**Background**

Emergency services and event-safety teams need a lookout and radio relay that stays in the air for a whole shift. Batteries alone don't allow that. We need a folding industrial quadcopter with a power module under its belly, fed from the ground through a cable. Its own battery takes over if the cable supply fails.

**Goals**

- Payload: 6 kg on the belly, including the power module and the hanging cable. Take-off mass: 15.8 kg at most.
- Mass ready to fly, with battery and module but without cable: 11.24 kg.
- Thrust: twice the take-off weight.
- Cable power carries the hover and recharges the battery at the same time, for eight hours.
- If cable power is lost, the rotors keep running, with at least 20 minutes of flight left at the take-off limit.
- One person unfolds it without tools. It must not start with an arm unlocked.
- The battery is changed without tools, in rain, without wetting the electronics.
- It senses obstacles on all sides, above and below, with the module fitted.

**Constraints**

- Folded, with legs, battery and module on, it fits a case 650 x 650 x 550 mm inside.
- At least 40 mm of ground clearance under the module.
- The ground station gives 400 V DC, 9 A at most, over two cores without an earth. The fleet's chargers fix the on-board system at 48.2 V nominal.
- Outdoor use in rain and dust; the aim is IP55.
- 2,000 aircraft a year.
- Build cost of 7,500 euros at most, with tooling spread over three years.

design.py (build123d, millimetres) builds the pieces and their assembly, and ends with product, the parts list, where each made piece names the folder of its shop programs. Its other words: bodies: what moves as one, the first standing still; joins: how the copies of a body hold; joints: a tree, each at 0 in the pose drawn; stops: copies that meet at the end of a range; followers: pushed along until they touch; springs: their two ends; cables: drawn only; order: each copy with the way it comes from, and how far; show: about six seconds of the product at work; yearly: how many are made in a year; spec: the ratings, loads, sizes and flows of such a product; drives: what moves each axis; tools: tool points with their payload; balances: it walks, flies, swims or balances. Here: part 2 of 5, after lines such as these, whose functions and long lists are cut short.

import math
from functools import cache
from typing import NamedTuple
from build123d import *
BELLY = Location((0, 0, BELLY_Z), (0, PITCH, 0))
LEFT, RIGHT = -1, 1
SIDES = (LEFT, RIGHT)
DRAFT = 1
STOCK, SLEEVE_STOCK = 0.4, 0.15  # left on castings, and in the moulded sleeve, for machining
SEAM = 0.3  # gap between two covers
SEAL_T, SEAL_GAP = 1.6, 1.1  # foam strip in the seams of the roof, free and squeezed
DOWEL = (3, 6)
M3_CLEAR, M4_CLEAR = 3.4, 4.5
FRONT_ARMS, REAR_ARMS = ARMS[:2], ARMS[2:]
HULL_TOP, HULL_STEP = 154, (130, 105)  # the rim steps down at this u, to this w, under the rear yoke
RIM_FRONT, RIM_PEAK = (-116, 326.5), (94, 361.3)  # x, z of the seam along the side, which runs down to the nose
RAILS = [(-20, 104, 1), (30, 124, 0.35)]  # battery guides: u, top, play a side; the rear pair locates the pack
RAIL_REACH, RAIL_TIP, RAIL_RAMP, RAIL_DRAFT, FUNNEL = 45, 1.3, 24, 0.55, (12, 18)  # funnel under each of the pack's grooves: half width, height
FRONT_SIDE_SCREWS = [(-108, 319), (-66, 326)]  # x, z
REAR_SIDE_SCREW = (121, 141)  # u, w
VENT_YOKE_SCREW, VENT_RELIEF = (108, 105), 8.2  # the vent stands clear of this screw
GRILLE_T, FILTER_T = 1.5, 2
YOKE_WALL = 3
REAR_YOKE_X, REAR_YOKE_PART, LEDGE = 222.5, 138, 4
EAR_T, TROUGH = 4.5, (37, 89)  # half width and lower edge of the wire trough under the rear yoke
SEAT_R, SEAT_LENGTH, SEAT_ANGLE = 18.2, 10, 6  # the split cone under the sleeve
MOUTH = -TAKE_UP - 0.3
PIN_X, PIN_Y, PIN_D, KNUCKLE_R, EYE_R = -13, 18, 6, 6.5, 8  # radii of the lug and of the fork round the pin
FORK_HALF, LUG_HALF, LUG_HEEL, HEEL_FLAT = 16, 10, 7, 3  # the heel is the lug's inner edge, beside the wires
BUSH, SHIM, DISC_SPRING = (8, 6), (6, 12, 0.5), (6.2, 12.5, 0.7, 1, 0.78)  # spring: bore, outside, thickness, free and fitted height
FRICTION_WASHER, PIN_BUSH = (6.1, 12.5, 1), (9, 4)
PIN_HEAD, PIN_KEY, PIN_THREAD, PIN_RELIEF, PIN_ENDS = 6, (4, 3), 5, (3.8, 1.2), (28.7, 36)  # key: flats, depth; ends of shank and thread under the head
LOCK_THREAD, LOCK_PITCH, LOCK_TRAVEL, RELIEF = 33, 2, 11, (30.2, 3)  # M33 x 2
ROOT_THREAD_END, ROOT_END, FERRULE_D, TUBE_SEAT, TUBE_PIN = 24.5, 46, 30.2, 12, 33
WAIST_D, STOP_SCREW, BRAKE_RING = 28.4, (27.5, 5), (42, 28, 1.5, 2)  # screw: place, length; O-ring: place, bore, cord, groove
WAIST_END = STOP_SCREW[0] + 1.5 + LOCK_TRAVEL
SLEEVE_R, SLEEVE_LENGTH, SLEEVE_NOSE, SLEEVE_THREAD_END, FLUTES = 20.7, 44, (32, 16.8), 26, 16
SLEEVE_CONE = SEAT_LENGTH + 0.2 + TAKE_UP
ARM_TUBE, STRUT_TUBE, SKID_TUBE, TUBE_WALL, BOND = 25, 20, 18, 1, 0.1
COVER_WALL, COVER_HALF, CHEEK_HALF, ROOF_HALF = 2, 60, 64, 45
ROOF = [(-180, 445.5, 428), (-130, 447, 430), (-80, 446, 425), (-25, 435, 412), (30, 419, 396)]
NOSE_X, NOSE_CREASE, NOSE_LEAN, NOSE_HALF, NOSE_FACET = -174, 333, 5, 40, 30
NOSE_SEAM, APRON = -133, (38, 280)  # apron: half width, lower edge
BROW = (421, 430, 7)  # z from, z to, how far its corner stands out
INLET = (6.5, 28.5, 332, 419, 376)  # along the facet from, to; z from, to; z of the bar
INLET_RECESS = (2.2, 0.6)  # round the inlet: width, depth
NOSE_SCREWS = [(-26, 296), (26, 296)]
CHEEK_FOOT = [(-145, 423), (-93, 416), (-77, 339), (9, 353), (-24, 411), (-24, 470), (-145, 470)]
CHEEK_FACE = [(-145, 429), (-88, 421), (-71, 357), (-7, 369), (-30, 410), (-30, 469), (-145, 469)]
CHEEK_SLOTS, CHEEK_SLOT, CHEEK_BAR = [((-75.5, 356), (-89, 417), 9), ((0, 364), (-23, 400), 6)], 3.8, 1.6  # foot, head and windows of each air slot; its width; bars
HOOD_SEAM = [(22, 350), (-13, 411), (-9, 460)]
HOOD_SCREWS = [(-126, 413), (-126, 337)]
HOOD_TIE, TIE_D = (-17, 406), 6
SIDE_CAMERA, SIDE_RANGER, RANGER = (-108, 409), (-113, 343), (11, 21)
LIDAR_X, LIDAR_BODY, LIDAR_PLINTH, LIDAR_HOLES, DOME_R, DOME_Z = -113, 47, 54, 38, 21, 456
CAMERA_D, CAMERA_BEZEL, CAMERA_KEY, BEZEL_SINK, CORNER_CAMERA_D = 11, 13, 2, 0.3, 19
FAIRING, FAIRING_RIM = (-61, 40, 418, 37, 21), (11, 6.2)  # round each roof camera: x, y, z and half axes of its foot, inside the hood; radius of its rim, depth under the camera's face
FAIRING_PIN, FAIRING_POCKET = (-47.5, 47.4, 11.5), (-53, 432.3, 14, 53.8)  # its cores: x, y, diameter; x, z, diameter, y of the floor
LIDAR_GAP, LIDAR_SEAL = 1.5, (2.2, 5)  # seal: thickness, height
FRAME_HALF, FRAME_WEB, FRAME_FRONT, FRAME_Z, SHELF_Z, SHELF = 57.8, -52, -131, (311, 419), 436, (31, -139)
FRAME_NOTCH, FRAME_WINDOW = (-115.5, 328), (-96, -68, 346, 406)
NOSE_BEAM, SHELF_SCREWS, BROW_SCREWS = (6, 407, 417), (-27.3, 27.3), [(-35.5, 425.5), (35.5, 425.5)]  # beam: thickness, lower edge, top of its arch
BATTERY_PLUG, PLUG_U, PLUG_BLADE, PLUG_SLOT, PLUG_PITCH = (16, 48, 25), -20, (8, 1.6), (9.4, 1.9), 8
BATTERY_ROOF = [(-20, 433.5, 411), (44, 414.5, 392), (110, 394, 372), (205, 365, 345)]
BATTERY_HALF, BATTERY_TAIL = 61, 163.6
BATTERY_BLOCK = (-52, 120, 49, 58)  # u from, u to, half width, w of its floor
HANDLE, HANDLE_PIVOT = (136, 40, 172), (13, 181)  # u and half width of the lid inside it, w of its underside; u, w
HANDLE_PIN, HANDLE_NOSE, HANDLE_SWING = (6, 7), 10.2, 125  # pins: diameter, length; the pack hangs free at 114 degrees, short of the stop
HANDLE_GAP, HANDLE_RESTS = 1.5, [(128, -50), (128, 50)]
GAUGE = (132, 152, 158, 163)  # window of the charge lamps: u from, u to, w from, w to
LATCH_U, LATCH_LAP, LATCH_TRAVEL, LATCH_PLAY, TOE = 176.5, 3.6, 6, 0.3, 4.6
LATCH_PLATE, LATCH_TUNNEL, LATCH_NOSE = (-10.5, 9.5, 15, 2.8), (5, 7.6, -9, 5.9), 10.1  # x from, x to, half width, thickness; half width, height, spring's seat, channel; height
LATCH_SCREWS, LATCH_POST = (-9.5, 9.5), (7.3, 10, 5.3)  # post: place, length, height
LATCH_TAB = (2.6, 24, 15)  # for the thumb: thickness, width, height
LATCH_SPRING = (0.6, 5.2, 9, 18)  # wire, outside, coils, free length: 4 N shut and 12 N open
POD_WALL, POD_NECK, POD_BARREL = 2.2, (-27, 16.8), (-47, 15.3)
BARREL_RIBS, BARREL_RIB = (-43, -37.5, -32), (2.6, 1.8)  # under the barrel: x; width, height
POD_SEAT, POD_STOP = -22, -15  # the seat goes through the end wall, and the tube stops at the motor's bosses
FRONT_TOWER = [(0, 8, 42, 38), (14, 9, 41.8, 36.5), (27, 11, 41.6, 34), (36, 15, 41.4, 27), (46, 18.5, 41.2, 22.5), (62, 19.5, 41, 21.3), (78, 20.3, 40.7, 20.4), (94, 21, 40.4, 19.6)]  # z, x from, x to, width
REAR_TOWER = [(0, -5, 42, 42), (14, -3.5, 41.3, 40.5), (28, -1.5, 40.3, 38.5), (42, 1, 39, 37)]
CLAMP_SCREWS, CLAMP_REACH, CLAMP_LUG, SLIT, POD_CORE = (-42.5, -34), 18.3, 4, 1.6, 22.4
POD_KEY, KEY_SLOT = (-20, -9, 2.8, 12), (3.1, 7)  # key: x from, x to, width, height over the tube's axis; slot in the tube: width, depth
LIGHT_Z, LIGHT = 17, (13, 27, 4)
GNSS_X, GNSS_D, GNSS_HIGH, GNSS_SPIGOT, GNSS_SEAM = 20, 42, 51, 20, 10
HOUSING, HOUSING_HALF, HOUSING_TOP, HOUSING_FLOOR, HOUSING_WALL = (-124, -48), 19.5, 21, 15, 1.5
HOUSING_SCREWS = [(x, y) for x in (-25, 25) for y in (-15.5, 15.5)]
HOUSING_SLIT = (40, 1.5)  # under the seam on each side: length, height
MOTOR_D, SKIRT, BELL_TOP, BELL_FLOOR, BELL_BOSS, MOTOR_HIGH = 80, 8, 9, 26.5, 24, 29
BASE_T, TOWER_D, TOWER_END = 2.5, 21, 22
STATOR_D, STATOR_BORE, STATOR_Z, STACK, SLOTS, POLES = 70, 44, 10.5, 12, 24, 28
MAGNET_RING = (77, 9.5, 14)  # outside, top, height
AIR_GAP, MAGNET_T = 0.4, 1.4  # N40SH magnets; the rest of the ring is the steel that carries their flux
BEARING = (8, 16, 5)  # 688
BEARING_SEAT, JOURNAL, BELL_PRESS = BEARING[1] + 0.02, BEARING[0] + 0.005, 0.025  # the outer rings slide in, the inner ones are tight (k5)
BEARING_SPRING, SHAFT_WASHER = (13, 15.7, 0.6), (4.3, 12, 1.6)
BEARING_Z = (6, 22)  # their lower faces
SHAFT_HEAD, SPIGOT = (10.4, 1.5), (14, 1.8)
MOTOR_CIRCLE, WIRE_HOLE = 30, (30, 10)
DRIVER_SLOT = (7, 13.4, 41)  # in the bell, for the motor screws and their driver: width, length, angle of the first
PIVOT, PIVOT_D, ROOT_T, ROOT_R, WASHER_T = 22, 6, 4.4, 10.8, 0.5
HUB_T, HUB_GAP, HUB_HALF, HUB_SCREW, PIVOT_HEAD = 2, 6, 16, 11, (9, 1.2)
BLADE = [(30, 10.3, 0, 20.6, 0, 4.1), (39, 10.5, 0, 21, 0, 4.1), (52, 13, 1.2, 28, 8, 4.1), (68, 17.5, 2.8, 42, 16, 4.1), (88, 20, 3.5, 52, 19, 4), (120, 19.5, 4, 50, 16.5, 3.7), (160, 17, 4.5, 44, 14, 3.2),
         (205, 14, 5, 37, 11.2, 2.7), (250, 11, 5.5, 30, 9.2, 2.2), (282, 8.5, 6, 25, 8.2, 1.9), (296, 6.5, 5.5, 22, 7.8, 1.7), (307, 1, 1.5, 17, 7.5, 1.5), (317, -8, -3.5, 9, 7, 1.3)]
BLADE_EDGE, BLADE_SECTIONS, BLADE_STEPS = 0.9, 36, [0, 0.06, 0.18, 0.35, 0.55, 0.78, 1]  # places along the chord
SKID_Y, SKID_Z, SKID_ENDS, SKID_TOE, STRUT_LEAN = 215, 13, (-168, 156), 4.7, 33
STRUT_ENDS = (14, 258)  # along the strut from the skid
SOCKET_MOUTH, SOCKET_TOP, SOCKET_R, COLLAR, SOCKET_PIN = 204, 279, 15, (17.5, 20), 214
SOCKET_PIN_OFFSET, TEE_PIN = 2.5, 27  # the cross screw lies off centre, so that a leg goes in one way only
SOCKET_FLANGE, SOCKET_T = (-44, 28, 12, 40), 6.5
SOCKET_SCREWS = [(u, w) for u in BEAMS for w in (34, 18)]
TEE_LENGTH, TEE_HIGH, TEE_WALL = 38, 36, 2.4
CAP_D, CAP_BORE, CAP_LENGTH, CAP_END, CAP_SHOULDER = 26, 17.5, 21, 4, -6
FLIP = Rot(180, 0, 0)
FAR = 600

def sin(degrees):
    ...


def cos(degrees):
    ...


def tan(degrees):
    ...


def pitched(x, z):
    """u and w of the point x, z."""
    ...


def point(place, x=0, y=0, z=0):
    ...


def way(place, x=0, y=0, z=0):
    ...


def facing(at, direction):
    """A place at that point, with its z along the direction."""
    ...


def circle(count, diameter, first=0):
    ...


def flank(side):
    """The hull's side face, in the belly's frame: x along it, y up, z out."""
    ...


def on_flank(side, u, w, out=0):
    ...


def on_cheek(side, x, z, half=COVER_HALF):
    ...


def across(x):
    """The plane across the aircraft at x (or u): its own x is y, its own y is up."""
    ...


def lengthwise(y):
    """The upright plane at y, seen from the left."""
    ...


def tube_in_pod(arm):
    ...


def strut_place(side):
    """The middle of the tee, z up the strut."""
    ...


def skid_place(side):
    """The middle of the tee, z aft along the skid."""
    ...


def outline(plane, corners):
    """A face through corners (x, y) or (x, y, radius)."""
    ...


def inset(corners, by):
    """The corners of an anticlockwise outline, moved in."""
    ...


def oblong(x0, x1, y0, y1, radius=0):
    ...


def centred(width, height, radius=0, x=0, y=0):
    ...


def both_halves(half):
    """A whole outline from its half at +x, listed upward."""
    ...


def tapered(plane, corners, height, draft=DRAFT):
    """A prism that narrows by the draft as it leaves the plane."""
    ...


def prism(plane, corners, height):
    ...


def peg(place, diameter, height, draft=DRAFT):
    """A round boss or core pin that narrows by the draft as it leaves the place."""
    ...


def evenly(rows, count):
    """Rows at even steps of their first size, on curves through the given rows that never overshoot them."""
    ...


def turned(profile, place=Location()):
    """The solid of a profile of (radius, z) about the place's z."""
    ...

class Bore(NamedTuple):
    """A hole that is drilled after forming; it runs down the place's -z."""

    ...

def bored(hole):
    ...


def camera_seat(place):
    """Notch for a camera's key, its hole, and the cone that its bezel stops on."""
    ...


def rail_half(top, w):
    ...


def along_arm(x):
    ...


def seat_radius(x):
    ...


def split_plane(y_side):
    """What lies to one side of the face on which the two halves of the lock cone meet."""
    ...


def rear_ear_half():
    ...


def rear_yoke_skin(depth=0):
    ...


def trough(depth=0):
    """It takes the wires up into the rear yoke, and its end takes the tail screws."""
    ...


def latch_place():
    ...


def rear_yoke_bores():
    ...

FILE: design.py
@cache
def make_rear_yoke(drilled=True):
    (step, low), ear = HULL_STEP, rear_ear_half()
    with BuildPart() as yoke:
        add(rear_yoke_skin())
        add(trough())
        add(rear_yoke_skin(YOKE_WALL), mode=Mode.SUBTRACT)
        with BuildPart(mode=Mode.PRIVATE) as lugs:  # they reach into the hull
            add(tapered(across(step + 8), oblong(-ear - 0.1, -ear + EAR_T, VENT_YOKE_SCREW[1] - 6, HULL_TOP - 4.5, 1), VENT_YOKE_SCREW[0] - step - 14, 0.6))
            extrude(outline(lengthwise(0), [(VENT_YOKE_SCREW[0] - 7, low - 7), (step + 9, low - 7), (step + 9, HULL_TOP), (REAR_SIDE_SCREW[0] - 6, HULL_TOP - 6), (VENT_YOKE_SCREW[0] - 7, low + 8)]), FAR, both=True, mode=Mode.INTERSECT)
            mirror(about=Plane.XZ)
        with BuildPart(mode=Mode.PRIVATE) as roots:  # of the lugs, and the bosses of the latch screws
            add(tapered(across(REAR_YOKE_PART), oblong(-ear - 2, -ear + EAR_T, low, HULL_TOP - 1, 1), 50, -0.6))
            mirror(about=Plane.XZ)
            add([tapered(across(LATCH_U - 5), centred(5.6, 3.6, 1.5, y, HULL_TOP - 4.2), 40, -1) for y in (0, *LATCH_SCREWS)])
            add(rear_yoke_skin(YOKE_WALL / 2), mode=Mode.INTERSECT)
        add([lugs.part, roots.part])
        add(trough(YOKE_WALL), mode=Mode.SUBTRACT)
        if drilled:
            add([bored(hole) for hole in rear_yoke_bores()], mode=Mode.SUBTRACT)
    return yoke.part


# Nose cover and hood


@cache
def roof(rows, half, depth=0):
    """The crowned back of the aircraft, or the surface that deep under it."""
    with BuildPart() as back:
        loft([outline(across(x), inset(both_halves([(half, 260), (half, side, 22), (ROOF_HALF, top, 20), (0, top + ROOF_HALF * tan(1.5))]), depth)) for x, top, side in rows])
    return back.part


@cache
def hood_skin(depth=0):
    """The left half of the hood, before its edges are trimmed."""
    with BuildPart() as skin:
        add(prism(lengthwise(5), oblong(-150, 28, 300, 480), COVER_HALF + 5 - depth))
        loft([outline(lengthwise(depth - half), inset(corners, depth * 0.35)) for half, corners in ((COVER_HALF, CHEEK_FOOT), (CHEEK_HALF + 0.5, CHEEK_FACE))], ruled=True)
        add(roof(tuple(ROOF), CHEEK_HALF, depth), mode=Mode.INTERSECT)
    return skin.part


def rim_z(x):
    (x0, z0), (x1, z1) = RIM_FRONT, RIM_PEAK
    return z0 + max(x - x0, 0) * (z1 - z0) / (x1 - x0)


def hood_edge():
    foot = HOOD_SEAM[0][0]
    return [*((x, rim_z(x) - SEAM) for x in (NOSE_SEAM, RIM_FRONT[0], foot)), *HOOD_SEAM[1:], (NOSE_SEAM, HOOD_SEAM[-1][1])]


def lidar_notch():
    reach, corner = LIDAR_BODY / 2 + LIDAR_GAP, 5 + LIDAR_GAP
    return prism(Plane.XY.offset(SHELF_Z), [(-150, -reach), (LIDAR_X + reach - 0.15, -reach, corner), (LIDAR_X + reach + 0.15, 0), (-150, 0)], 30)


def nose_notch():
    reach, corner = LIDAR_BODY / 2 + LIDAR_GAP, 5 + LIDAR_GAP
    return prism(Plane.XY.offset(SHELF_Z), [(LIDAR_X - reach, -reach, corner), (LIDAR_X, -reach - 0.3), (LIDAR_X, reach + 0.3), (LIDAR_X - reach, reach, corner)], 30)


def hood_faces():
    """The sealed edges of the left hood, looking out: the plane of each, and how far the seal runs in it."""
    (x0, z0), (x1, z1), lean, middle = *HOOD_SEAM[1:], Vector(0, -sin(0.6), 0), -SEAL_GAP / 2
    slope = Vector(x1 - x0, 0, z1 - z0).normalized()
    return {
        "nose": (Plane((NOSE_SEAM, middle, RIM_FRONT[1]), x_dir=(0, 0, 1), z_dir=Vector(-cos(0.6), 0, 0) + lean), oblong(0.3, 140, -80, -LIDAR_BODY / 2 - LIDAR_GAP + 0.3)),
        "roof": (Plane((LIDAR_X + LIDAR_BODY / 2 + LIDAR_GAP + 0.3, middle, SHELF_Z), x_dir=(1, 0, 0), z_dir=(0, 1, 0)), oblong(0, x0 - LIDAR_X - LIDAR_BODY / 2 - LIDAR_GAP + 1, -20, 20)),
        "bay": (Plane((x0, middle, z0), x_dir=slope, z_dir=Vector(0, 1, 0).cross(slope) * cos(0.6) + lean), oblong(0.5, 50, 0, 80)),
    }


def seal_rooms(edge):
    """What the seal of that edge takes from the cover that it presses on, left and right."""
    plane, reach = hood_faces()[edge]
    room = prism(plane, inset(reach, -0.6), SEAL_GAP)
    return [room, room.mirror(Plane.XZ)]


@cache
def make_seal(edge):
    plane, reach = hood_faces()[edge]
    with BuildPart() as seal:
        wall = (hood_skin() - hood_skin(COVER_WALL)) & outline(plane, reach)
        add([Solid.extrude(plane.to_local_coords(face), (0, 0, SEAL_T)) for face in wall.faces()])
    return seal.part


@cache
def make_lidar_seal():
    thick, high = LIDAR_SEAL
    with BuildPart() as seal:
        extrude(outline(Plane.XY, centred(LIDAR_BODY + 2 * thick, LIDAR_BODY + 2 * thick, 5 + thick)), high)
        extrude(outline(Plane.XY, centred(LIDAR_BODY, LIDAR_BODY, 5)), high, mode=Mode.SUBTRACT)
    return seal.part


def roof_camera_place(side):
    return facing((-43, side * 51, 443), (0.4, side * 0.5, 0.75))


def camera_fairing():
    (x, y, z, long, wide), (rim, deep) = FAIRING, FAIRING_RIM
    face = roof_camera_place(LEFT)
    top = Plane(point(face, z=-deep), x_dir=Vector(0, 1, 0).cross(way(face, z=1)), z_dir=way(face, z=1))
    return Solid.make_loft([Wire(Edge.make_ellipse(long, wide, Plane((x, -y, z)))), Wire.make_circle(rim, top)], ruled=True)


def fairing_pocket(by=0):
    x, z, mouth, floor = FAIRING_POCKET
    return peg(on_cheek(LEFT, x, z, floor - 20), mouth + 2 * by, 20 + by, 7)


def fairing_pin():
    """The moulded hole that the camera's seat is drilled from."""
    x, y, d = FAIRING_PIN
    return peg(Pos(x, -y, ROOF[0][1]), d, -20)


def hood_bores(side):
    seat = camera_seat(on_cheek(side, *SIDE_CAMERA) * Rot(0, 0, 90))
    return [Bore(roof_camera_place(side), CORNER_CAMERA_D + BOND, 24), *seat]


def barred(foot, head, count):
    """The windows between the bars of an air slot."""
    (x0, z0), (x1, z1) = foot, head
    pitch = (z1 - z0 + CHEEK_BAR) / count
    corner = lambda z, side: (x0 + (z - z0) * (x1 - x0) / (z1 - z0) + side * CHEEK_SLOT / 2, z, 0.8)
    return [[corner(low, -1), corner(low, 1), corner(low + pitch - CHEEK_BAR, 1), corner(low + pitch - CHEEK_BAR, -1)] for low in (z0 + k * pitch for k in range(count))]


def hood_windows():
    """Air slots at both ends of the cheek, and the openings for sensors and screws."""
    wall = lengthwise(-CHEEK_HALF - 1)
    deep = COVER_HALF - COVER_WALL - CHEEK_HALF - 2
    slots = [window for slot in CHEEK_SLOTS for window in barred(*slot)]
    cuts = [tapered(wall, slot, deep) for slot in (*slots, centred(RANGER[0] + 0.4, RANGER[1] + 0.4, 2.2, *SIDE_RANGER))]
    cuts += [peg(on_cheek(LEFT, x, z, COVER_HALF + 1), M3_CLEAR, -5, 0) for x, z in (*HOOD_SCREWS, HOOD_TIE)]
    return cuts + [tapered(lengthwise(-COVER_HALF - 1), centred(12, 8, 3.8, x + 1.5, z), -1.6, 25) for x, z in HOOD_SCREWS]


@cache
def make_hood_left(drilled=True):
    with BuildPart() as hood:
        add([hood_skin(), camera_fairing()])
        add([hood_skin(COVER_WALL), fairing_pocket(), fairing_pin()], mode=Mode.SUBTRACT)
        add(tapered(lengthwise(-SEAL_GAP / 2), hood_edge(), CHEEK_HALF + 1, 0.6), mode=Mode.INTERSECT)
        add(hood_windows(), mode=Mode.SUBTRACT)
        add(lidar_notch(), mode=Mode.SUBTRACT)
        if drilled:
            add([bored(hole) for hole in hood_bores(LEFT)], mode=Mode.SUBTRACT)
    return hood.part


@cache
def make_hood_right(drilled=True):
    with BuildPart() as hood:
        add(mirror(make_hood_left(drilled), Plane.XZ, mode=Mode.PRIVATE))
    return hood.part


def nose_x(z):
    return NOSE_X + max(z - NOSE_CREASE, 0) * tan(NOSE_LEAN)


def nose_plan(z, depth, brow=0):
    front, aft = nose_x(z), NOSE_SEAM + 12
    corner = front + (COVER_HALF - 1 - NOSE_HALF) / tan(NOSE_FACET)
    half = [(front, NOSE_HALF + brow, 7 + 1.5 * brow), (corner - 1.5 * brow, COVER_HALF - 1 + 0.55 * brow, 10), (aft, COVER_HALF + 0.6 * brow + 0.5)]
    corners = [(x, -y, *r) for x, y, *r in half] + half[::-1]
    return outline(Plane.XY.offset(z), inset(corners, depth))


@cache
def nose_skin(depth=0):
    low, high, brow = BROW
    with BuildPart() as skin:
        loft([nose_plan(APRON[1] - 10, depth), nose_plan(NOSE_CREASE, depth), nose_plan(low + depth * 0.3, depth), nose_plan(high + depth * 0.3, depth, brow), nose_plan(460, depth, brow)], ruled=True)
        add(roof(tuple(ROOF), CHEEK_HALF + 0.5, depth), mode=Mode.INTERSECT)
        split(bisect_by=Plane((NOSE_X + 8.5, 0, ROOF[0][1] - 6), z_dir=(1, 0, -1)).offset(depth))
    return skin.part


def inlet_place(side):
    """The corner facet of the nose: x aft along it (forward on the right), z out."""
    normal = Vector(-sin(NOSE_FACET), side * cos(NOSE_FACET), sin(NOSE_FACET) * tan(NOSE_LEAN))
    along = Vector(cos(NOSE_FACET), side * sin(NOSE_FACET), 0)
    middle = Vector(nose_x(INLET[4]), side * NOSE_HALF, INLET[4]) + along * (INLET[0] + INLET[1]) / 2
    return Location(Plane(middle, x_dir=along * -side, z_dir=normal))


def inlet_windows():
    start, end, low, high, bar = INLET
    return [centred(end - start, b - a, 3, 0, (a + b) / 2 - bar) for a, b in ((low + 4, bar - 1.5), (bar + 1.5, high))]


def inlet_recess(side):
    (start, end, low, high, bar), (wide, deep) = INLET, INLET_RECESS
    frame = centred(end - start + 2 * wide, high - low - 4 + 2 * wide, 3 + wide, 0, (low + high + 4) / 2 - bar)
    return tapered(Plane(inlet_place(side)).offset(0.05), frame, -deep - 0.05, 70)


def brow_camera_place(side):
    return facing((-156.2, side * 51.9, 436), (-0.66, side * 0.73, 0.17))


def pilot_camera_place():
    return facing((nose_x(435), 0, 435), (-cos(NOSE_LEAN), 0, sin(NOSE_LEAN)))


def nose_bores():
    return [hole for place in (pilot_camera_place(), *map(brow_camera_place, SIDES)) for hole in camera_seat(place)]


def brow_screw_places():
    """On the front of the nose beam, looking aft."""
    return [facing((HOOD_SCREWS[0][0] - NOSE_BEAM[0] / 2, y, z), (1, 0, 0)) for y, z in BROW_SCREWS]


def nose_edge():
    """The nose cover's lower edge, seen from the front: an apron between the shoulders."""
    return both_halves([(APRON[0] - 3, APRON[1], 3), (APRON[0], RIM_FRONT[1] - 0.1, 2), (80, RIM_FRONT[1] - 0.1), (80, 470)])


@cache
def make_nose_cover(drilled=True):
    with BuildPart() as nose:
        add(nose_skin())
        add(nose_skin(COVER_WALL), mode=Mode.SUBTRACT)
        add(tapered(across(NOSE_SEAM - SEAM), nose_edge(), -45, 0.6), mode=Mode.INTERSECT)
        add([nose_notch(), *seal_rooms("nose")], mode=Mode.SUBTRACT)
        for place in brow_screw_places():  # bosses for M3 heat-set inserts
            add(peg(place, 7, -45, -0.55) & nose_skin(COVER_WALL / 2))
            add(peg(place, 4, -45, 0.55) & nose_skin(COVER_WALL), mode=Mode.SUBTRACT)
        for side in SIDES:
            add([prism(Plane(inlet_place(side)).offset(1), window, -COVER_WALL - 2) for window in inlet_windows()], mode=Mode.SUBTRACT)
            add(inlet_recess(side), mode=Mode.SUBTRACT)
        add([peg(facing((NOSE_X - 1, y, z), (1, 0, 0)), M3_CLEAR, 4, 0) for y, z in NOSE_SCREWS], mode=Mode.SUBTRACT)
        if drilled:
            add([bored(hole) for hole in nose_bores()], mode=Mode.SUBTRACT)
    return nose.part


def inlet_filter_outline():
    start, end, low, high, bar = INLET
    return centred(end - start + 2, high - low - 1, 2, 0, (low + high + 4) / 2 - bar)


@cache
def make_inlet_filter():
    with BuildPart() as pad:
        extrude(outline(Plane.XY, inlet_filter_outline()), FILTER_T)
    return pad.part


@cache
def make_hood_tie():
    with BuildPart() as tie:
        Cylinder(TIE_D / 2, 2 * (COVER_HALF - COVER_WALL))
        add([bored(hole) for hole in tie_bores()], mode=Mode.SUBTRACT)
    return tie.part


def tie_bores():
    return [Bore(Rot(turn, 0, 0) * Pos(0, 0, COVER_HALF - COVER_WALL), 3, 8, "blind tap") for turn in (0, 180)]


# Battery


@cache
def battery_lid():
    into_belly, tail = BELLY.inverse(), BATTERY_TAIL
    seam = [(x + SEAM, z) for x, z in HOOD_SEAM]
    edge = [pitched(*seam[2]), pitched(*seam[1]), pitched(seam[0][0], rim_z(seam[0][0]) + SEAM), (pitched(*RIM_PEAK)[0] - SEAM, HULL_TOP), (HULL_STEP[0], HULL_TOP), (HULL_STEP[0], HULL_TOP + SEAM), (200, HULL_TOP + SEAM), (200, 260)]
    with BuildPart() as pack:
        add(into_belly * roof(tuple(BATTERY_ROOF), BATTERY_HALF))
        add(prism(Plane.XY.offset(100), [(-90, -70), (tail - 50, -70), (tail - 15, 1 - BATTERY_HALF, 20), (tail, -42, 20), (tail, 42, 20), (tail - 15, BATTERY_HALF - 1, 20), (tail - 50, 70), (-90, 70)], 120), mode=Mode.INTERSECT)
        extrude(outline(lengthwise(0), [(-90, 100), (tail + 1, 100), (tail + 1, HULL_TOP + 14, 14), (tail - 17, HULL_TOP + 33, 20), (tail - 70, 205), (-90, 220)]), FAR, both=True, mode=Mode.INTERSECT)
        extrude(outline(lengthwise(0), edge), FAR, both=True, mode=Mode.INTERSECT)
        add([into_belly * room for room in seal_rooms("bay")], mode=Mode.SUBTRACT)
    return pack.part


def handle_room(gap=0):
    """The U that the folded handle takes from the lid; with a gap, it is the lid's recess, whose sloping front ends the swing."""
    (end, lid, under), (u, w) = HANDLE, HANDLE_PIVOT
    with BuildPart() as room:
        with BuildSketch(Plane.XZ):
            if gap:
                face = lambda level: (u + (level - w) / tan(HANDLE_SWING) - HANDLE_NOSE / sin(HANDLE_SWING), level)
                add(outline(Plane.XY, [face(under - gap), (end + 12.5 + gap, under - gap), (end + 12.5 + gap, under + 40), face(under + 40)]))
            else:
                with Locations(HANDLE_PIVOT):
                    Circle(HANDLE_NOSE - 0.1)
                add(outline(Plane.XY, oblong(u, end + 12.5, under, w + HANDLE_NOSE)))
                add(outline(Plane.XY, oblong(0, FAR, 0, under)), mode=Mode.SUBTRACT)
        extrude(amount=BATTERY_HALF + 1, both=True)
        add(prism(Plane.XY.offset(HULL_TOP), oblong(u - 60, end - gap, gap - lid, lid - gap, 8 - gap), 70), mode=Mode.SUBTRACT)
    return room.part


def handle_pins(play=0):
    (d, long), lid = HANDLE_PIN, HANDLE[1]
    return peg(on_cheek(LEFT, *HANDLE_PIVOT, lid + long + play), d + play, -2 * (lid + long + play), 0)


@cache
def make_battery_handle():
    with BuildPart() as handle:
        add(battery_lid())
        add(handle_room(), mode=Mode.INTERSECT)
        add(handle_pins(0.2), mode=Mode.SUBTRACT)
    return handle.part


@cache
def make_battery():
    """13 cells in series, 48.2 V, 977 Wh."""
    (u0, u1, half, floor), (mouth, high) = BATTERY_BLOCK, FUNNEL
    with BuildPart() as pack:
        add(battery_lid())
        add(handle_room(HANDLE_GAP), mode=Mode.SUBTRACT)
        add([handle_pins(), *(peg(Pos(u, y, HANDLE[2]), 6, -HANDLE_GAP, 0) for u, y in HANDLE_RESTS)])
        add(prism(Plane.XY.offset(floor), oblong(u0, u1, -half, half, 2), HULL_TOP + 16 - floor))
        with BuildPart(mode=Mode.SUBTRACT):
            for u, top, play in RAILS:
                groove = both_halves([(mouth, floor), (rail_half(top, floor + high) + play, floor + high), (rail_half(top, top) + play, top)])
                add(prism(lengthwise(0.8 - RAIL_REACH), [(u + x, w) for x, w in groove], half - RAIL_REACH + 1))
            add(prism(lengthwise(2.5 - BATTERY_HALF), oblong(*GAUGE, 1.5), 5))
            mirror(about=Plane.XZ)
        add(tapered(Plane.XY.offset(floor), centred(BATTERY_PLUG[0] - 2.6, BATTERY_PLUG[1] - 2.6, 2, PLUG_U), 10.5, 3), mode=Mode.SUBTRACT)
        pocket = centred(2 * (LATCH_LAP + 0.5), 2 * LATCH_TUNNEL[0] + 3, 0, BATTERY_TAIL - LATCH_U)
        add(latch_place() * prism(Plane.XY.offset(TOE - LATCH_PLAY), pocket, LATCH_NOSE - TOE + 1), mode=Mode.SUBTRACT)
    return pack.part


def latch_pockets():
    """The channel for the spring and the room under the nose, from below."""
    (front, rear, _, _), (half, _, seat, width) = LATCH_PLATE, LATCH_TUNNEL
    return [tapered(Plane.XY, oblong(seat, rear + 3, -width / 2, width / 2), LATCH_SPRING[1] + 0.4), tapered(Plane.XY, oblong(front - 8, front + 0.2, -half - 0.1, half + 0.1), TOE)]


@cache
def make_battery_latch():
    """A sprung bolt: the pack's toe pushes its ramp aside on the way in, and a thumb draws it back by its tab; x runs aft"""
    (front, rear, wing, thick), (half, high, seat, _), tip = LATCH_PLATE, LATCH_TUNNEL, BATTERY_TAIL - LATCH_LAP - LATCH_U
    ramp = [(tip, TOE), (front + 1, TOE), (front + 1, high - 1), (seat + 1, high - 1), (seat + 0.5, LATCH_NOSE), (tip + LATCH_LAP + 1, LATCH_NOSE), (tip + 0.1, TOE + 0.8)]
    with BuildPart() as latch:
        add(tapered(Plane.XY, oblong(front, rear, -wing, wing, 2), thick))
        add(tapered(Plane.XY, oblong(front, rear, -half, half, 1), high))
        add(tapered(Plane.XY, centred(*LATCH_TAB[:2], 0.9, rear - LATCH_TAB[0] / 2), LATCH_TAB[2]))
        add(prism(lengthwise(half), ramp, 2 * half) & tapered(Plane.XY, oblong(tip - 1, rear, 0.2 - half, half - 0.2), LATCH_NOSE))
        add(latch_pockets(), mode=Mode.SUBTRACT)
        add([tapered(Plane.XY.offset(TOE + 2), oblong(tip, front - 0.5, y - 0.8, y + 0.8), LATCH_NOSE, -DRAFT) for y in (-1.8, 1.8)], mode=Mode.SUBTRACT)
        with BuildSketch(), Locations(*[(-LATCH_TRAVEL / 2, y) for y in LATCH_SCREWS]):
            add(outline(Plane.XY, centred(LATCH_TRAVEL + 4, 4.3, 1.95)))
        extrude(amount=thick, mode=Mode.SUBTRACT)
    return latch.part


def latch_spring_length():
    return LATCH_POST[0] - DOWEL[0] / 2 - LATCH_TUNNEL[2]


@cache
def make_latch_spring():
    wire, outside, _, _ = LATCH_SPRING
    with BuildPart() as spring:
        revolve(outline(Plane.XZ, oblong(outside / 2 - wire, outside / 2, 0, latch_spring_length())), Axis.Z)
    return spring.part


# Arms


def tube_pin_place():
    """In the waist of the root, across from the hinge."""
    return Pos(0, -WAIST_D / 2, TUBE_PIN) * Rot(90, 0, 0)


def root_bores():
    pin = Bore(tube_pin_place() * Pos(0, 0, 1), DOWEL[0], 4, "ream")
    return [Bore(Pos(-1, 0, 0) * Pos(LUG_HALF + 2, PIN_Y, PIN_X) * Rot(0, 90, 0), BUSH[0], 2 * LUG_HALF + 2, "ream"), pin]


def lug_cores(side):
    """The pilot of the pin's hole and two pockets in the thick of the lug, from one side."""
    pilot = peg(Pos(0, PIN_Y, PIN_X) * Rot(0, side * 90, 0), BUSH[0] - 1.2, 45, -2)
    pockets = [centred(2, 2, 0.9, PIN_Y + 1.8, PIN_X + 8.2), centred(2, 5, 0.9, LUG_HEEL + 5.5, MOUTH)]
    return [pilot, *(tapered(across(side * 2), pocket, side * 43, -1) for pocket in pockets)]


@cache
def make_arm_root(stock=0):
    """z runs outward along the tube, y to the pin. With stock, it is the casting."""
    back, ring, bore, chamfer_ = MOUTH + 0.3, SEAT_LENGTH + 0.2, ARM_TUBE / 2 - TUBE_WALL, 1.2
    thread, ferrule, waist, seat, (brake, _, _, groove) = LOCK_THREAD / 2, FERRULE_D / 2, WAIST_D / 2, (ARM_TUBE + BOND) / 2, BRAKE_RING
    if stock:
        barrel = [(bore, ring), (thread + stock + 0.3, ring), (thread + stock, ROOT_THREAD_END + stock), (ferrule + stock + 0.3, ROOT_THREAD_END + stock), (ferrule + stock, ROOT_END + stock),
                  (seat - stock, ROOT_END + stock), (seat - stock - 0.5, TUBE_SEAT + stock), (bore, TUBE_SEAT + stock)]
    else:
        barrel = [(bore, ring), (RELIEF[0] / 2, ring), (RELIEF[0] / 2, ring + RELIEF[1]), (thread, ring + RELIEF[1]), (thread, ROOT_THREAD_END - chamfer_), (thread - chamfer_, ROOT_THREAD_END),
                  (waist, ROOT_THREAD_END), (waist, WAIST_END), (ferrule, WAIST_END), (ferrule, brake - groove / 2), (waist, brake - groove / 2), (waist, brake + groove / 2), (ferrule, brake + groove / 2), (ferrule, ROOT_END - 0.5), (ferrule - 0.5, ROOT_END),
                  (seat + 0.5, ROOT_END), (seat, ROOT_END - 0.5), (seat, TUBE_SEAT), (bore, TUBE_SEAT)]
    with BuildPart() as root:
        revolve(outline(Plane.XZ, [(bore + 0.2, back), (seat_radius(back) + stock, back), (seat_radius(ring) + stock, ring), (bore, ring)]), Axis.Z)
        add(Rot(0, -90, 0) * split_plane(-1), mode=Mode.SUBTRACT)
        revolve(outline(Plane.XZ, barrel), Axis.Z)
        with BuildPart(mode=Mode.PRIVATE) as lug:
            end = PIN_X - KNUCKLE_R + 0.1
            add(tapered(Plane.XY.offset(back), centred(2 * (LUG_HALF + (back - PIN_X) * tan(0.6)), 60), -22, 0.6))
            side_view = [(LUG_HEEL + 0.2, back), (PIN_Y - KNUCKLE_R - 2.6, end, KNUCKLE_R), (PIN_Y + KNUCKLE_R - 0.2, end, KNUCKLE_R - 0.4), (PIN_Y + KNUCKLE_R, back)]
            extrude(outline(Plane.YZ, side_view), LUG_HALF + 1, both=True, mode=Mode.INTERSECT)
        with BuildPart(mode=Mode.PRIVATE) as heel:  # it leads the lug's load into the cone
            add(prism(across(-bore), [(LUG_HEEL + 0.2, back), (bore + 2, back), (bore + 2, ring), (bore, ring), (LUG_HEEL, HEEL_FLAT)], 2 * bore))
            add(peg(Pos(0, 0, back), 2 * bore + 2, ring - back, 0), mode=Mode.INTERSECT)
        add([lug.part, heel.part])
        add([core for side in SIDES for core in lug_cores(side)], mode=Mode.SUBTRACT)
        if not stock:
            add([bored(hole) for hole in root_bores()], mode=Mode.SUBTRACT)
    return root.part


def stop_screw_place():
    """Between two flutes; the screw's tip runs in the waist of the root and keeps the sleeve on its thread."""
    return Rot(0, 0, 180 / FLUTES) * Pos(WAIST_D / 2 + 0.15 + STOP_SCREW[1], 0, STOP_SCREW[0]) * Rot(0, 90, 0)


def sleeve_bores():
    return [Bore(stop_screw_place() * Pos(0, 0, 2), 3, 7, "tap")]


@cache
def make_lock_sleeve(stock=0):
    """Its cone and thread are turned in one chucking, in a plastic that doesn't swell."""
    nose, tip = SLEEVE_NOSE
    minor, mouth = LOCK_THREAD / 2 - 0.55 * LOCK_PITCH, SLEEVE_CONE
    inside = [(minor, SLEEVE_LENGTH), (minor, SLEEVE_THREAD_END), (LOCK_THREAD / 2, SLEEVE_THREAD_END), (LOCK_THREAD / 2, mouth)]
    if stock:
        inside = [(minor - stock - 0.35, SLEEVE_LENGTH), (minor - stock, mouth)]
    with BuildPart() as sleeve:
        revolve(outline(Plane.XZ, [(SEAT_R - stock, 0), (SLEEVE_R, 0), (SLEEVE_R - 0.4, nose + 2, 6), (tip, SLEEVE_LENGTH), *inside, (seat_radius(mouth) - stock, mouth)]), Axis.Z)
        add([peg(Pos(x, y, 7), 5, SLEEVE_LENGTH, -0.6) for x, y in circle(FLUTES, 2 * SLEEVE_R + 2.9)], mode=Mode.SUBTRACT)
        if not stock:
            add([bored(hole) for hole in sleeve_bores()], mode=Mode.SUBTRACT)
    return sleeve.part


def pin_profile():
    """Its head runs in the upper cheek and bears on the lug; z = 0 is the head's underside."""
    shank, head, thread, (relief, long), (neck, end) = PIN_D / 2 - 0.015, PIN_BUSH[0] / 2 - 0.025, PIN_THREAD / 2, PIN_RELIEF, PIN_ENDS
    return [(0, -end), (thread - 0.5, -end), (thread, 0.5 - end), (thread, -neck - long), (relief / 2, -neck - long), (relief / 2, -neck), (shank - 0.3, -neck), (shank, 0.3 - neck), (shank, 0), (head, 0), (head, PIN_HEAD), (0, PIN_HEAD)]


def pin_bores():
    return [Bore(Pos(0, 0, PIN_HEAD), PIN_KEY[0], PIN_KEY[1] + 0.5, "seat")]


@cache
def make_hinge_pin():
    with BuildPart() as pin:
        revolve(outline(Plane.XZ, pin_profile()), Axis.Z)
        add([bored(hole) for hole in pin_bores()], mode=Mode.SUBTRACT)
        with BuildSketch(Plane.XY.offset(PIN_HEAD)):
            RegularPolygon(PIN_KEY[0] / 2, 6, major_radius=False)
        extrude(amount=-PIN_KEY[1], mode=Mode.SUBTRACT)
    return pin.part


def tower(rows, depth, rounding):
    """The upright part of a pod, or the surface that deep under it."""
    top = rows[-1][0]
    levels = evenly([(z - depth * (z in (0, top)), x0 + depth, x1 - depth, width - 2 * depth) for z, x0, x1, width in rows], top // 5 + 2)
    return Solid.make_loft([outline(Plane.XY.offset(z), oblong(x0, x1, -width / 2, width / 2, rounding * min(width, x1 - x0))).outer_wire() for z, x0, x1, width in levels])


def neck_face(arm, depth=0):
    """The pod's end under the tube, or the surface that deep behind it; both stand upright but for their draft."""
    return Plane(point(tube_in_pod(arm), POD_NECK[0] + depth * 1.4), z_dir=(cos(DRAFT), 0, sin(-DRAFT if depth else DRAFT)))


@cache
def pod_skin(arm, depth=0):
    start, half = POD_NECK
    rows, rounding = (FRONT_TOWER, 0.4) if arm in FRONT_ARMS else (REAR_TOWER, 0.47)
    section = inset(both_halves([(half + 0.9, -40), (half - 0.4, half - 0.6, half - 1.5)]), depth)
    with BuildPart() as skin:
        add(tube_in_pod(arm) * prism(across(start + depth * 1.4), section, 26 - start - depth * 1.4))
        split(bisect_by=Plane.XY.offset(-depth))
        split(bisect_by=neck_face(arm, depth))
        add(tower(rows, depth, rounding))
    return skin.part


def clamp_screw_places(arm):
    return [tube_in_pod(arm) * Pos(x, SLIT / 2 + CLAMP_LUG, CLAMP_REACH) * Rot(-90, 0, 0) for x in CLAMP_SCREWS]


def light_in_pod(arm):
    (z0, _, x0, _), _, (z1, _, x1, _) = (FRONT_TOWER if arm in FRONT_ARMS else REAR_TOWER)[:3]
    lean = (x0 - x1) / (z1 - z0)
    return Location(Plane((x0 - lean * LIGHT_Z + 0.25, 0, LIGHT_Z), x_dir=(0, 1, 0), z_dir=(1, 0, lean)))

def pod_bores(arm):
    holes = [Bore(place * Pos(0, 0, 1), M3_CLEAR, SLIT + 2 * CLAMP_LUG + 2) for place in clamp_screw_places(arm)]
    seat = Bore(tube_in_pod(arm) * along_arm(POD_BARREL[0] - 1) * FLIP, ARM_TUBE, POD_SEAT - POD_BARREL[0] + 1, "seat")
    return [seat, *holes, Bore(light_in_pod(arm) * Pos(0, 0, 1), 8 + BOND, 5)]


def lug_outline():
    (end, _), start, top = POD_BARREL, POD_NECK[0], CLAMP_REACH + 3.7
    return prism(lengthwise(10), [(end + 0.1, 9), (start + 2, 9), (start + 2, 15), (start - 2, top, 2), (end + 0.1, top, 2.5)], 20)


def pod_core(arm):
    """What the pod's slide forms: the pilot of the tube's seat and the slit."""
    end, middle = POD_BARREL[0] - 3, point(tube_in_pod(arm), (POD_BARREL[0] + POD_SEAT) / 2).Z
    with BuildPart() as room:
        add(peg(Pos(0, 0, middle) * along_arm(end), POD_CORE, POD_SEAT + 1.5 - end, 0.6))
        add(tapered(across(end), oblong(-SLIT / 2, SLIT / 2, middle, middle + 30), POD_NECK[0] - 0.5 - end, 0.6))
    return room.part


def pod(arm, drilled):
    (end, radius), start, lug = POD_BARREL, POD_NECK[0], SLIT / 2 + CLAMP_LUG + 0.07
    with BuildPart() as body:
        add(pod_skin(arm))
        add(pod_skin(arm, POD_WALL), mode=Mode.SUBTRACT)
        with BuildPart(mode=Mode.PRIVATE) as bosses:
            for x, y in circle(4, MOTOR_CIRCLE, 45):
                rib = 2.2 if x > 0 and arm in REAR_ARMS else 5.4
                add([peg(Pos(x, y, 0), 6.8, 50, -0.55), tapered(Plane.XY, centred(rib, 12, 0, x, y + math.copysign(6, y)), 50, -0.55)])
            add(tapered(Plane.XY.offset(arm.rise + POD_KEY[3]), oblong(*POD_KEY[:2], -POD_KEY[2] / 2, POD_KEY[2] / 2, 1), 8, -DRAFT))
            add(pod_skin(arm, POD_WALL / 2), mode=Mode.INTERSECT)
        add(bosses.part)
        add([peg(Pos(x, y, 0), 4, 50, 0.55) & pod_skin(arm, POD_WALL) for x, y in circle(4, MOTOR_CIRCLE, 45)], mode=Mode.SUBTRACT)  # M3 heat-set inserts
        add(peg(tube_in_pod(arm) * along_arm(start + 2), 2 * radius + 0.55, end - start - 2, 0.7))
        crescent = peg(tube_in_pod(arm) * Pos(0, 0, -BARREL_RIB[1] - 1) * along_arm(end), 2 * radius - 2, start - end, 0)
        add([tapered(Plane(Pos(point(tube_in_pod(arm), x))), centred(BARREL_RIB[0] + 1, 2 * radius + 4), -radius - 4, 2) & crescent for x in BARREL_RIBS])
        add(tube_in_pod(arm) * prism(across(start + 2), both_halves([(lug, 10), (lug - 0.14, CLAMP_REACH + 3.8, 1.5)]), end - start - 2) & tube_in_pod(arm) * lug_outline())
        add(pod_core(arm), mode=Mode.SUBTRACT)
        if arm in REAR_ARMS:
            add(peg(Pos(GNSS_X, 0, REAR_TOWER[-1][0] + 1), GNSS_SPIGOT + BOND, -POD_WALL - 2, 0), mode=Mode.SUBTRACT)
        if drilled:
            add([bored(hole) for hole in pod_bores(arm)], mode=Mode.SUBTRACT)
    return body.part


@cache
def make_front_pod(drilled=True):
    return pod(FRONT_ARMS[0], drilled)


@cache
def make_rear_pod(drilled=True):
    return pod(REAR_ARMS[0], drilled)


def housing_skin(high, depth=0):
    """One half of the antenna housing on a front tube, standing on its seam."""
    length, knee = HOUSING[1] - HOUSING[0], min(13, high - 7)
    plan = inset(centred(length, 2 * HOUSING_HALF, 5), depth)
    crown = centred(length - (24 + depth if high == HOUSING_TOP else 2 + 2 * depth), 2 * HOUSING_HALF - 13 - depth, 4 - depth / 2)
    levels = [(-depth, plan), (knee - depth * 0.4, inset(plan, 0.4)), (high - depth, crown)]
    return Solid.make_loft([outline(Plane.XY.offset(z), corners).outer_wire() for z, corners in levels], ruled=True)


def housing(high, boss):
    with BuildPart() as half:
        add(housing_skin(high))
        add(housing_skin(high, HOUSING_WALL), mode=Mode.SUBTRACT)
        with BuildPart(mode=Mode.PRIVATE) as bosses:
            for x, y in HOUSING_SCREWS:
                add(tapered(Plane.XY, centred(*boss, 2.3, x, y + math.copysign(2, y)), high, -0.7))
            for x, _ in HOUSING_SCREWS[::2]:  # a saddle between each pair of screws
                add(tapered(Plane.XY, centred(1, 2 * HOUSING_HALF, 0, x), high, -0.6))
            add(housing_skin(high, HOUSING_WALL / 2), mode=Mode.INTERSECT)
        add(bosses.part)
        add(peg(along_arm(-50), ARM_TUBE, 100, 0), mode=Mode.SUBTRACT)
        split(bisect_by=Plane.XY.offset(SEAM / 2))  # the halves stand apart, so that their screws squeeze the tube
    return half.part


@cache
def make_housing_top():
    with BuildPart() as top:
        add(housing(HOUSING_TOP, (5, 9)))
        add([peg(Pos(x, y, 0), 1.8, 13, 0.6) for x, y in HOUSING_SCREWS], mode=Mode.SUBTRACT)
    return top.part


def housing_screw_pockets():
    return [tapered(Plane.XY.offset(3), centred(4.6, 9, 2.2, x, y + math.copysign(2.2, y)), HOUSING_FLOOR, -1) for x, y in HOUSING_SCREWS]


def housing_slits():
    return tapered(Plane.XY, centred(HOUSING_SLIT[0], 2 * HOUSING_HALF + 2), HOUSING_SLIT[1], 10)


@cache
def make_housing_bottom():
    with BuildPart() as bottom:
        add(housing(HOUSING_FLOOR, (7.2, 11.4)))
        add([peg(Pos(x, y, 0), 2.5, 4, 0) for x, y in HOUSING_SCREWS], mode=Mode.SUBTRACT)
        add([*housing_screw_pockets(), housing_slits()], mode=Mode.SUBTRACT)
    return bottom.part


# Motor and propeller


def motor_base_profile(stock=0):
    rim, seat, tower_, bore = MOTOR_D / 2, STATOR_BORE / 2 - 0.02, TOWER_D / 2, BEARING_SEAT / 2
    upper, lower = BEARING_Z[0] + BEARING_SPRING[2], BEARING_Z[1] - BEARING[2]
    lean = 0.3 * bool(stock)
    return [(bore - stock, 0), (bore - stock - lean / 3, -upper + stock), (bore - 1, -upper + stock), (bore - 1.2, -lower - stock), (bore - stock - lean / 3, -lower - stock), (bore - stock, -TOWER_END),
            (tower_, -TOWER_END), (tower_ + 0.5, -BASE_T), (seat - 3, -BASE_T), (seat - 2.4, -TOWER_END), (seat + stock, -TOWER_END), (seat + stock + lean, -STATOR_Z - stock), (seat + 1.6, -STATOR_Z - stock), (seat + 1.9, -BASE_T),
            (rim - 2.3, -BASE_T), (rim - 2, -SKIRT), (rim, -SKIRT), (rim - 0.2, -1.5), (rim - 1.5, 0)]


@cache
def make_motor_base(stock=0):
    with BuildPart() as base:
        revolve(outline(Plane.XZ, motor_base_profile(stock)), Axis.Z)
        for x, y, d in [(WIRE_HOLE[0], 0, WIRE_HOLE[1]), *((*spot, M3_CLEAR) for spot in circle(4, MOTOR_CIRCLE, 45))]:
            add(peg(Pos(x, y, -BASE_T - 0.1), d, BASE_T + 1, -2), mode=Mode.SUBTRACT)
    return base.part


def hub_screws():
    return [(0, HUB_SCREW), (0, -HUB_SCREW)]


def pivots():
    return [(PIVOT, 0), (-PIVOT, 0)]


def bell_bores():
    return [Bore(Pos(x, y, -MOTOR_HIGH - 1) * Rot(180, 0, 0), 4, MOTOR_HIGH - BELL_BOSS + 2, "tap") for x, y in hub_screws()]


@cache
def make_bell(stock=0):
    rim, seat, ledge, bore = MOTOR_D / 2, MAGNET_RING[0] / 2 + 0.02, MAGNET_RING[1] + MAGNET_RING[2], (JOURNAL - BELL_PRESS) / 2
    lean, spigot = 0.3 * bool(stock), SPIGOT[0] / 2 - 0.05
    nose = SHAFT_HEAD[0] / 2
    profile = [(nose + 0.15, -BELL_BOSS), (nose, -BEARING_Z[1] + stock), (bore - stock, -BEARING_Z[1] + stock), (bore - stock - lean / 2, -MOTOR_HIGH - SPIGOT[1]), (spigot + stock, -MOTOR_HIGH - SPIGOT[1]), (spigot + stock + lean / 3, -MOTOR_HIGH - stock),
               (rim - 2.3 - stock, -MOTOR_HIGH - stock), (rim - 0.3, -MOTOR_HIGH + 2), (rim, -BELL_TOP), (seat - stock, -BELL_TOP), (seat - stock - lean, -ledge + stock), (seat - 1.2, -ledge + stock),
               (seat - 1.5, -BELL_FLOOR), (HUB_SCREW + 4.2, -BELL_FLOOR), (HUB_SCREW + 4, -BELL_BOSS)]
    with BuildPart() as bell:
        revolve(outline(Plane.XZ, profile), Axis.Z)
        add([peg(Pos(x, y, -BELL_FLOOR + 0.1), PIVOT_HEAD[0] + 0.6, -4, 2) for x, y in pivots()], mode=Mode.SUBTRACT)  # for the heads of the blade pivots
        add([peg(Pos(x, y, -BELL_FLOOR + 0.1), 12, -4, 2) for x, y in circle(6, 58, 30)], mode=Mode.SUBTRACT)  # cooling holes
        width, length, angle = DRIVER_SLOT
        add([tapered(Plane(Rot(0, 0, angle + turn) * Pos(MOTOR_CIRCLE / 2, 0, 0.1 - BELL_BOSS)), centred(width, length, width / 2 - 0.1), -6, 2) for turn in range(0, 360, 90)], mode=Mode.SUBTRACT)
        if not stock:
            add([bored(hole) for hole in bell_bores()], mode=Mode.SUBTRACT)
    return bell.part


def shaft_ends():
    """The underside of its head, and its tip."""
    return BEARING[2] - BEARING_Z[0], -MOTOR_HIGH - SPIGOT[1] + 0.8


def shaft_profile():
    (neck, tip), journal, (head, high) = shaft_ends(), JOURNAL / 2, SHAFT_HEAD
    return [(0, tip), (journal - 0.4, tip), (journal, tip + 0.4), (journal, neck), (head / 2, neck), (head / 2, neck + high), (0, neck + high)]


def shaft_bores():
    return [Bore(Pos(0, 0, shaft_ends()[1]) * Rot(180, 0, 0), 4, 8.5, "blind tap")]


@cache
def make_motor_shaft():
    with BuildPart() as shaft:
        revolve(outline(Plane.XZ, shaft_profile()), Axis.Z)
        add([bored(hole) for hole in shaft_bores()], mode=Mode.SUBTRACT)
    return shaft.part


@cache
def make_stator():
    inner, outer = STATOR_BORE / 2, STATOR_D / 2
    with BuildPart() as stator:
        with BuildSketch(Plane.XY.offset(-STATOR_Z)):
            Circle(outer)
            with PolarLocations((inner + outer + 2) / 2, SLOTS, 180 / SLOTS):
                Trapezoid(6, outer - inner - 4.4, 82, rotation=90, mode=Mode.SUBTRACT)
            with PolarLocations(outer - 1, SLOTS, 180 / SLOTS):
                Rectangle(3, 2, mode=Mode.SUBTRACT)
            Circle(inner, mode=Mode.SUBTRACT)
        extrude(amount=-STACK)
        with Locations((0, 0, -STATOR_Z - STACK / 2)), PolarLocations(inner + 7.9, SLOTS):
            Box(7, 6, STACK + 5)  # coils
    return stator.part


@cache
def make_magnet_ring():
    outside, top, high = MAGNET_RING
    inner = STATOR_D / 2 + AIR_GAP
    with BuildPart() as ring:
        with BuildSketch(Plane.XY.offset(-top)):
            Circle(outside / 2)
            Circle(inner + MAGNET_T, mode=Mode.SUBTRACT)
            with PolarLocations(inner + MAGNET_T / 2 + 0.1, POLES):
                Rectangle(MAGNET_T + 0.2, 6.4)
        extrude(amount=-high)
    return ring.part


def hub_plate_outline():
    end = PIVOT + 8
    return [(end, -7, 6), (end, 7, 6), (8, HUB_HALF + 1, 10), (-8, HUB_HALF + 1, 10), (-end, 7, 6), (-end, -7, 6), (-8, -HUB_HALF - 1, 10), (8, -HUB_HALF - 1, 10)]


def hub_block_outline():
    return centred(2 * (PIVOT - ROOT_R) - 0.3, 2 * HUB_HALF, 1)


@cache
def make_hub_plate():
    with BuildPart() as plate:
        extrude(outline(Plane.XY, hub_plate_outline()), HUB_T)
        Hole(SPIGOT[0] / 2)
        with Locations(*hub_screws()):
            Hole(2.1)
        with Locations(*pivots()):
            Hole(PIVOT_D / 2 + 0.05)
    return plate.part


@cache
def make_hub_block():
    with BuildPart() as block:
        extrude(outline(Plane.XY, hub_block_outline()), HUB_GAP)
        Hole(SHAFT_WASHER[1] / 2 + 0.3)
        with Locations(*hub_screws()):
            Hole(2.2)
    return block.part


def blade_chord(row):
    """Leading and trailing edge of a blade section, about the pivot."""
    radius, lead, high, chord, angle, _ = row
    return Vector(radius - PIVOT, lead, high), Vector(radius - PIVOT, lead - chord * cos(angle), high - chord * sin(angle))


def blade_faces(row):
    """Points on the upper and on the lower face of a section."""
    (lead, trail), thick = blade_chord(row), row[5]
    foil = min(max(row[0] - BLADE[1][0], 0) / 30, 1)  # from the flat root to the aerofoil
    swell = [flat + foil * (thin - flat) for flat, thin in zip((0, 0.72, 0.96, 1, 1, 0.92, 0), (0, 0.5, 0.88, 1, 0.85, 0.48, 0))]
    return [[lead + (trail - lead) * t + Vector(0, 0, 0.14 * foil * row[3] * t * (1 - t) + face * (BLADE_EDGE + s * (thick - BLADE_EDGE)) / 2) for t, s in zip(BLADE_STEPS, swell)] for face in (1, -1)]


def blade_section(row):
    faces = blade_faces(row)
    upper, lower = (Edge.make_spline(points, parameters=BLADE_STEPS) for points in faces)
    return Wire([upper, Edge.make_line(faces[0][-1], faces[1][-1]), lower.reversed(), Edge.make_line(faces[1][0], faces[0][0])])


@cache
def make_blade_anticlockwise():
    end = BLADE[1][0] - PIVOT
    root = [(-ROOT_R, -ROOT_R, ROOT_R - 0.1), (end, -ROOT_R), (end, ROOT_R), (-ROOT_R, ROOT_R, ROOT_R - 0.1)]
    with BuildPart() as blade:
        add(Solid.make_loft([blade_section(row) for row in evenly(BLADE, BLADE_SECTIONS)]))
        add([tapered(Plane.XY, root, face * ROOT_T / 2) for face in (1, -1)])
        Hole(PIVOT_D / 2 + 0.05)
    return blade.part


@cache
def make_blade_clockwise():
    with BuildPart() as blade:
        add(mirror(make_blade_anticlockwise(), Plane.XZ, mode=Mode.PRIVATE))
    return blade.part


# Legs


def flank_in_socket():
    """A socket's z runs up its strut, and the left one's y inward; this is the hull's side, seen from the left one."""
    return strut_place(LEFT).inverse() * BELLY * flank(LEFT)


def socket_core():
    top, seat = STRUT_ENDS[1], STRUT_TUBE / 2 - STOCK
    return turned([(0, SOCKET_MOUTH - 1), (seat + 0.25, SOCKET_MOUTH - 1), (seat - 0.55, top), (8.2, top + 1), (7.8, top + 9), (0, top + 9)])


def socket_pocket():
    return tapered(Plane.XZ.offset(-16), centred(20, 17.5, 6, 0, SOCKET_TOP - 0.5), 25, 2.5)


def socket_pin_place(side):
    return tee_place(side) * strut_in_tee() * Pos(0, SOCKET_PIN_OFFSET, SOCKET_PIN) * Rot(0, -90, 0)


def socket_bores(side=LEFT):
    into_socket, wall = strut_place(side).inverse(), COLLAR[0] - STRUT_TUBE / 2
    pin = into_socket * socket_pin_place(side)
    holes = [Bore(Pos(0, 0, SOCKET_MOUTH - 1) * FLIP, STRUT_TUBE + BOND, STRUT_ENDS[1] - SOCKET_MOUTH + 1, "seat")]
    holes += [Bore(into_socket * BELLY * on_flank(side, u, w, SOCKET_T + 1), M4_CLEAR, SOCKET_T + 2) for u, w in SOCKET_SCREWS]
    return holes + [Bore(pin * Pos(0, 0, COLLAR[0] + 1), M4_CLEAR, wall + 3), Bore(pin * FLIP * Pos(0, 0, COLLAR[0] + 1), 4, wall + 3, "tap")]


def socket_flange():
    """The flange's outline, seen across the strut."""
    return [(p.X, p.Z, 5) for p in (point(flank_in_socket(), u, w, SOCKET_T / 2) for u, w, _ in oblong(*SOCKET_FLANGE))]


def flange_edge(x):
    (x0, z0, _), (x1, z1, _) = socket_flange()[:2]
    return z0 + (x - x0) * (z1 - z0) / (x1 - x0)


@cache
def make_leg_socket_left(drilled=True):
    (collar, long), side, foot = COLLAR, Plane(flank_in_socket()), SOCKET_R + 0.5
    profile = [(0, SOCKET_MOUTH), (collar - 3, SOCKET_MOUTH), (collar, SOCKET_MOUTH + 5), (collar, SOCKET_MOUTH + long), (SOCKET_R, SOCKET_MOUTH + long + 3), (SOCKET_R, SOCKET_TOP + SOCKET_R, SOCKET_R - 1), (0, SOCKET_TOP + SOCKET_R)]
    with BuildPart() as socket:
        add(tapered(Plane.XZ.offset(-20), inset(socket_flange(), -0.4), 45, 1.2))
        split(bisect_by=side.offset(SOCKET_T), keep=Keep.BOTTOM)
        add(tapered(Plane.XZ.offset(-12), [(-foot, flange_edge(-foot) + 0.5), (foot, flange_edge(foot) + 0.5), (foot, SOCKET_TOP + 5), (-foot, SOCKET_TOP + 5)], 12, 1.5))
        add(turned(profile))
        split(bisect_by=side)
        add([socket_pocket(), socket_core()], mode=Mode.SUBTRACT)
        if drilled:
            add([bored(hole) for hole in socket_bores()], mode=Mode.SUBTRACT)
    return socket.part


@cache
def make_leg_socket_right(drilled=True):
    with BuildPart() as socket:
        add(mirror(make_leg_socket_left(False), Plane.XZ, mode=Mode.PRIVATE))
        if drilled:
            add([bored(hole) for hole in socket_bores(RIGHT)], mode=Mode.SUBTRACT)
    return socket.part


def strut_in_tee():
    """The skids toe out, so the strut leans a little along the skid."""
    return Rot(0, math.degrees(math.asin(sin(STRUT_LEAN) * sin(SKID_TOE))), 0)


def tee_place(side):
    skid, strut = way(skid_place(side), z=1), way(strut_place(side), z=1)
    return Location(Plane(strut_place(side).position, x_dir=skid, z_dir=strut - skid * strut.dot(skid)))


def tee_cores():
    skid = [peg(Rot(0, turn, 0), SKID_TUBE + BOND, TEE_LENGTH, -0.55) for turn in (90, -90)]
    pilot, middle = STRUT_TUBE / 2 - 0.9, point(strut_in_tee(), z=(STRUT_ENDS[0] + TEE_HIGH) / 2).X
    return skid + [turned([(0, 0), (6.8, 0), (7, STRUT_ENDS[0] - 1), (pilot, STRUT_ENDS[0]), (pilot + 0.5, TEE_HIGH + 26), (0, TEE_HIGH + 26)], Pos(middle, 0, 0))]


def tee_pin_place():
    """The pin that clocks the strut while its glue sets."""
    return strut_in_tee() * Pos(STRUT_TUBE / 2 + TEE_WALL - 0.2, 0, TEE_PIN) * Rot(0, 90, 0)


def tee_bores():
    return [Bore(strut_in_tee() * Pos(0, 0, TEE_HIGH + 1), STRUT_TUBE + BOND, TEE_HIGH + 1 - STRUT_ENDS[0], "seat"), Bore(tee_pin_place() * Pos(0, 0, 1.2), DOWEL[0], TEE_WALL + 2, "ream")]


@cache
def make_tee(drilled=True):
    barrel, neck = SKID_TUBE / 2 + TEE_WALL, STRUT_TUBE / 2 + TEE_WALL
    with BuildPart() as tee:
        add(turned([(0, -TEE_LENGTH / 2), (barrel - 0.6, -TEE_LENGTH / 2), (barrel, -TEE_LENGTH / 2 + 1), (barrel, TEE_LENGTH / 2 - 1), (barrel - 0.6, TEE_LENGTH / 2), (0, TEE_LENGTH / 2)], Rot(0, 90, 0)))
        add(turned([(0, 0), (barrel - 1, 0), (neck, STRUT_ENDS[0] - 2), (neck, TEE_HIGH - 1), (neck - 0.6, TEE_HIGH), (0, TEE_HIGH)], strut_in_tee()))
        for end in (1, -1):
            add([tapered(Plane.XZ, [(end * 11, 9), (end * 17.5, 9), (end * 11.5, 21)][::end], face * 1.6, 3) for face in (1, -1)])  # gussets
        add(tee_cores(), mode=Mode.SUBTRACT)
        if drilled:
            add([bored(hole) for hole in tee_bores()], mode=Mode.SUBTRACT)
    return tee.part


@cache
def make_skid_cap():
    rim, bore = CAP_D / 2, CAP_BORE / 2
    with BuildPart() as cap:
        revolve(outline(Plane.XZ, [(0, 0), (bore, 0), (bore, CAP_END - CAP_LENGTH), (rim - 2, CAP_END - CAP_LENGTH), (rim - 1.3, CAP_SHOULDER - 2), (rim, CAP_SHOULDER), (rim, CAP_END, 3), (0, CAP_END)]), Axis.Z)
    return cap.part


# Frames, sinks and boards inside the fuselage

CLINCH = {3: (4.2, 6.3, 1.5), 4: (5.4, 7.9, 2)}  # shank, body, height
STANDOFF_SHANK, SPACER_SHANK = 4.2, 4
FRAME_NUTS = [HOOD_SCREWS[1], FRONT_SIDE_SCREWS[1]]


def flange_outline():
    """One flange of the avionics frame, in x and z, up to its bend."""
    (low, high), (notch_x, notch_z) = FRAME_Z, FRAME_NOTCH
    return [(FRAME_WEB, high), (FRAME_FRONT, high, 2), (FRAME_FRONT, notch_z, 2), (notch_x, notch_z, 2), (notch_x, low, 2), (FRAME_WEB, low)]


def flange_holes():
    nuts = [(*spot, CLINCH[3][0]) for spot in FRAME_NUTS]
    return [*nuts, (*FRONT_SIDE_SCREWS[0], M3_CLEAR), (*HOOD_SCREWS[0], M3_CLEAR), (*SIDE_CAMERA, CAMERA_BEZEL + 1)]


def flange_windows():
    return [oblong(*FRAME_WINDOW, 5), centred(RANGER[0] + 1.5, RANGER[1] + 1.5, 2, *SIDE_RANGER)]
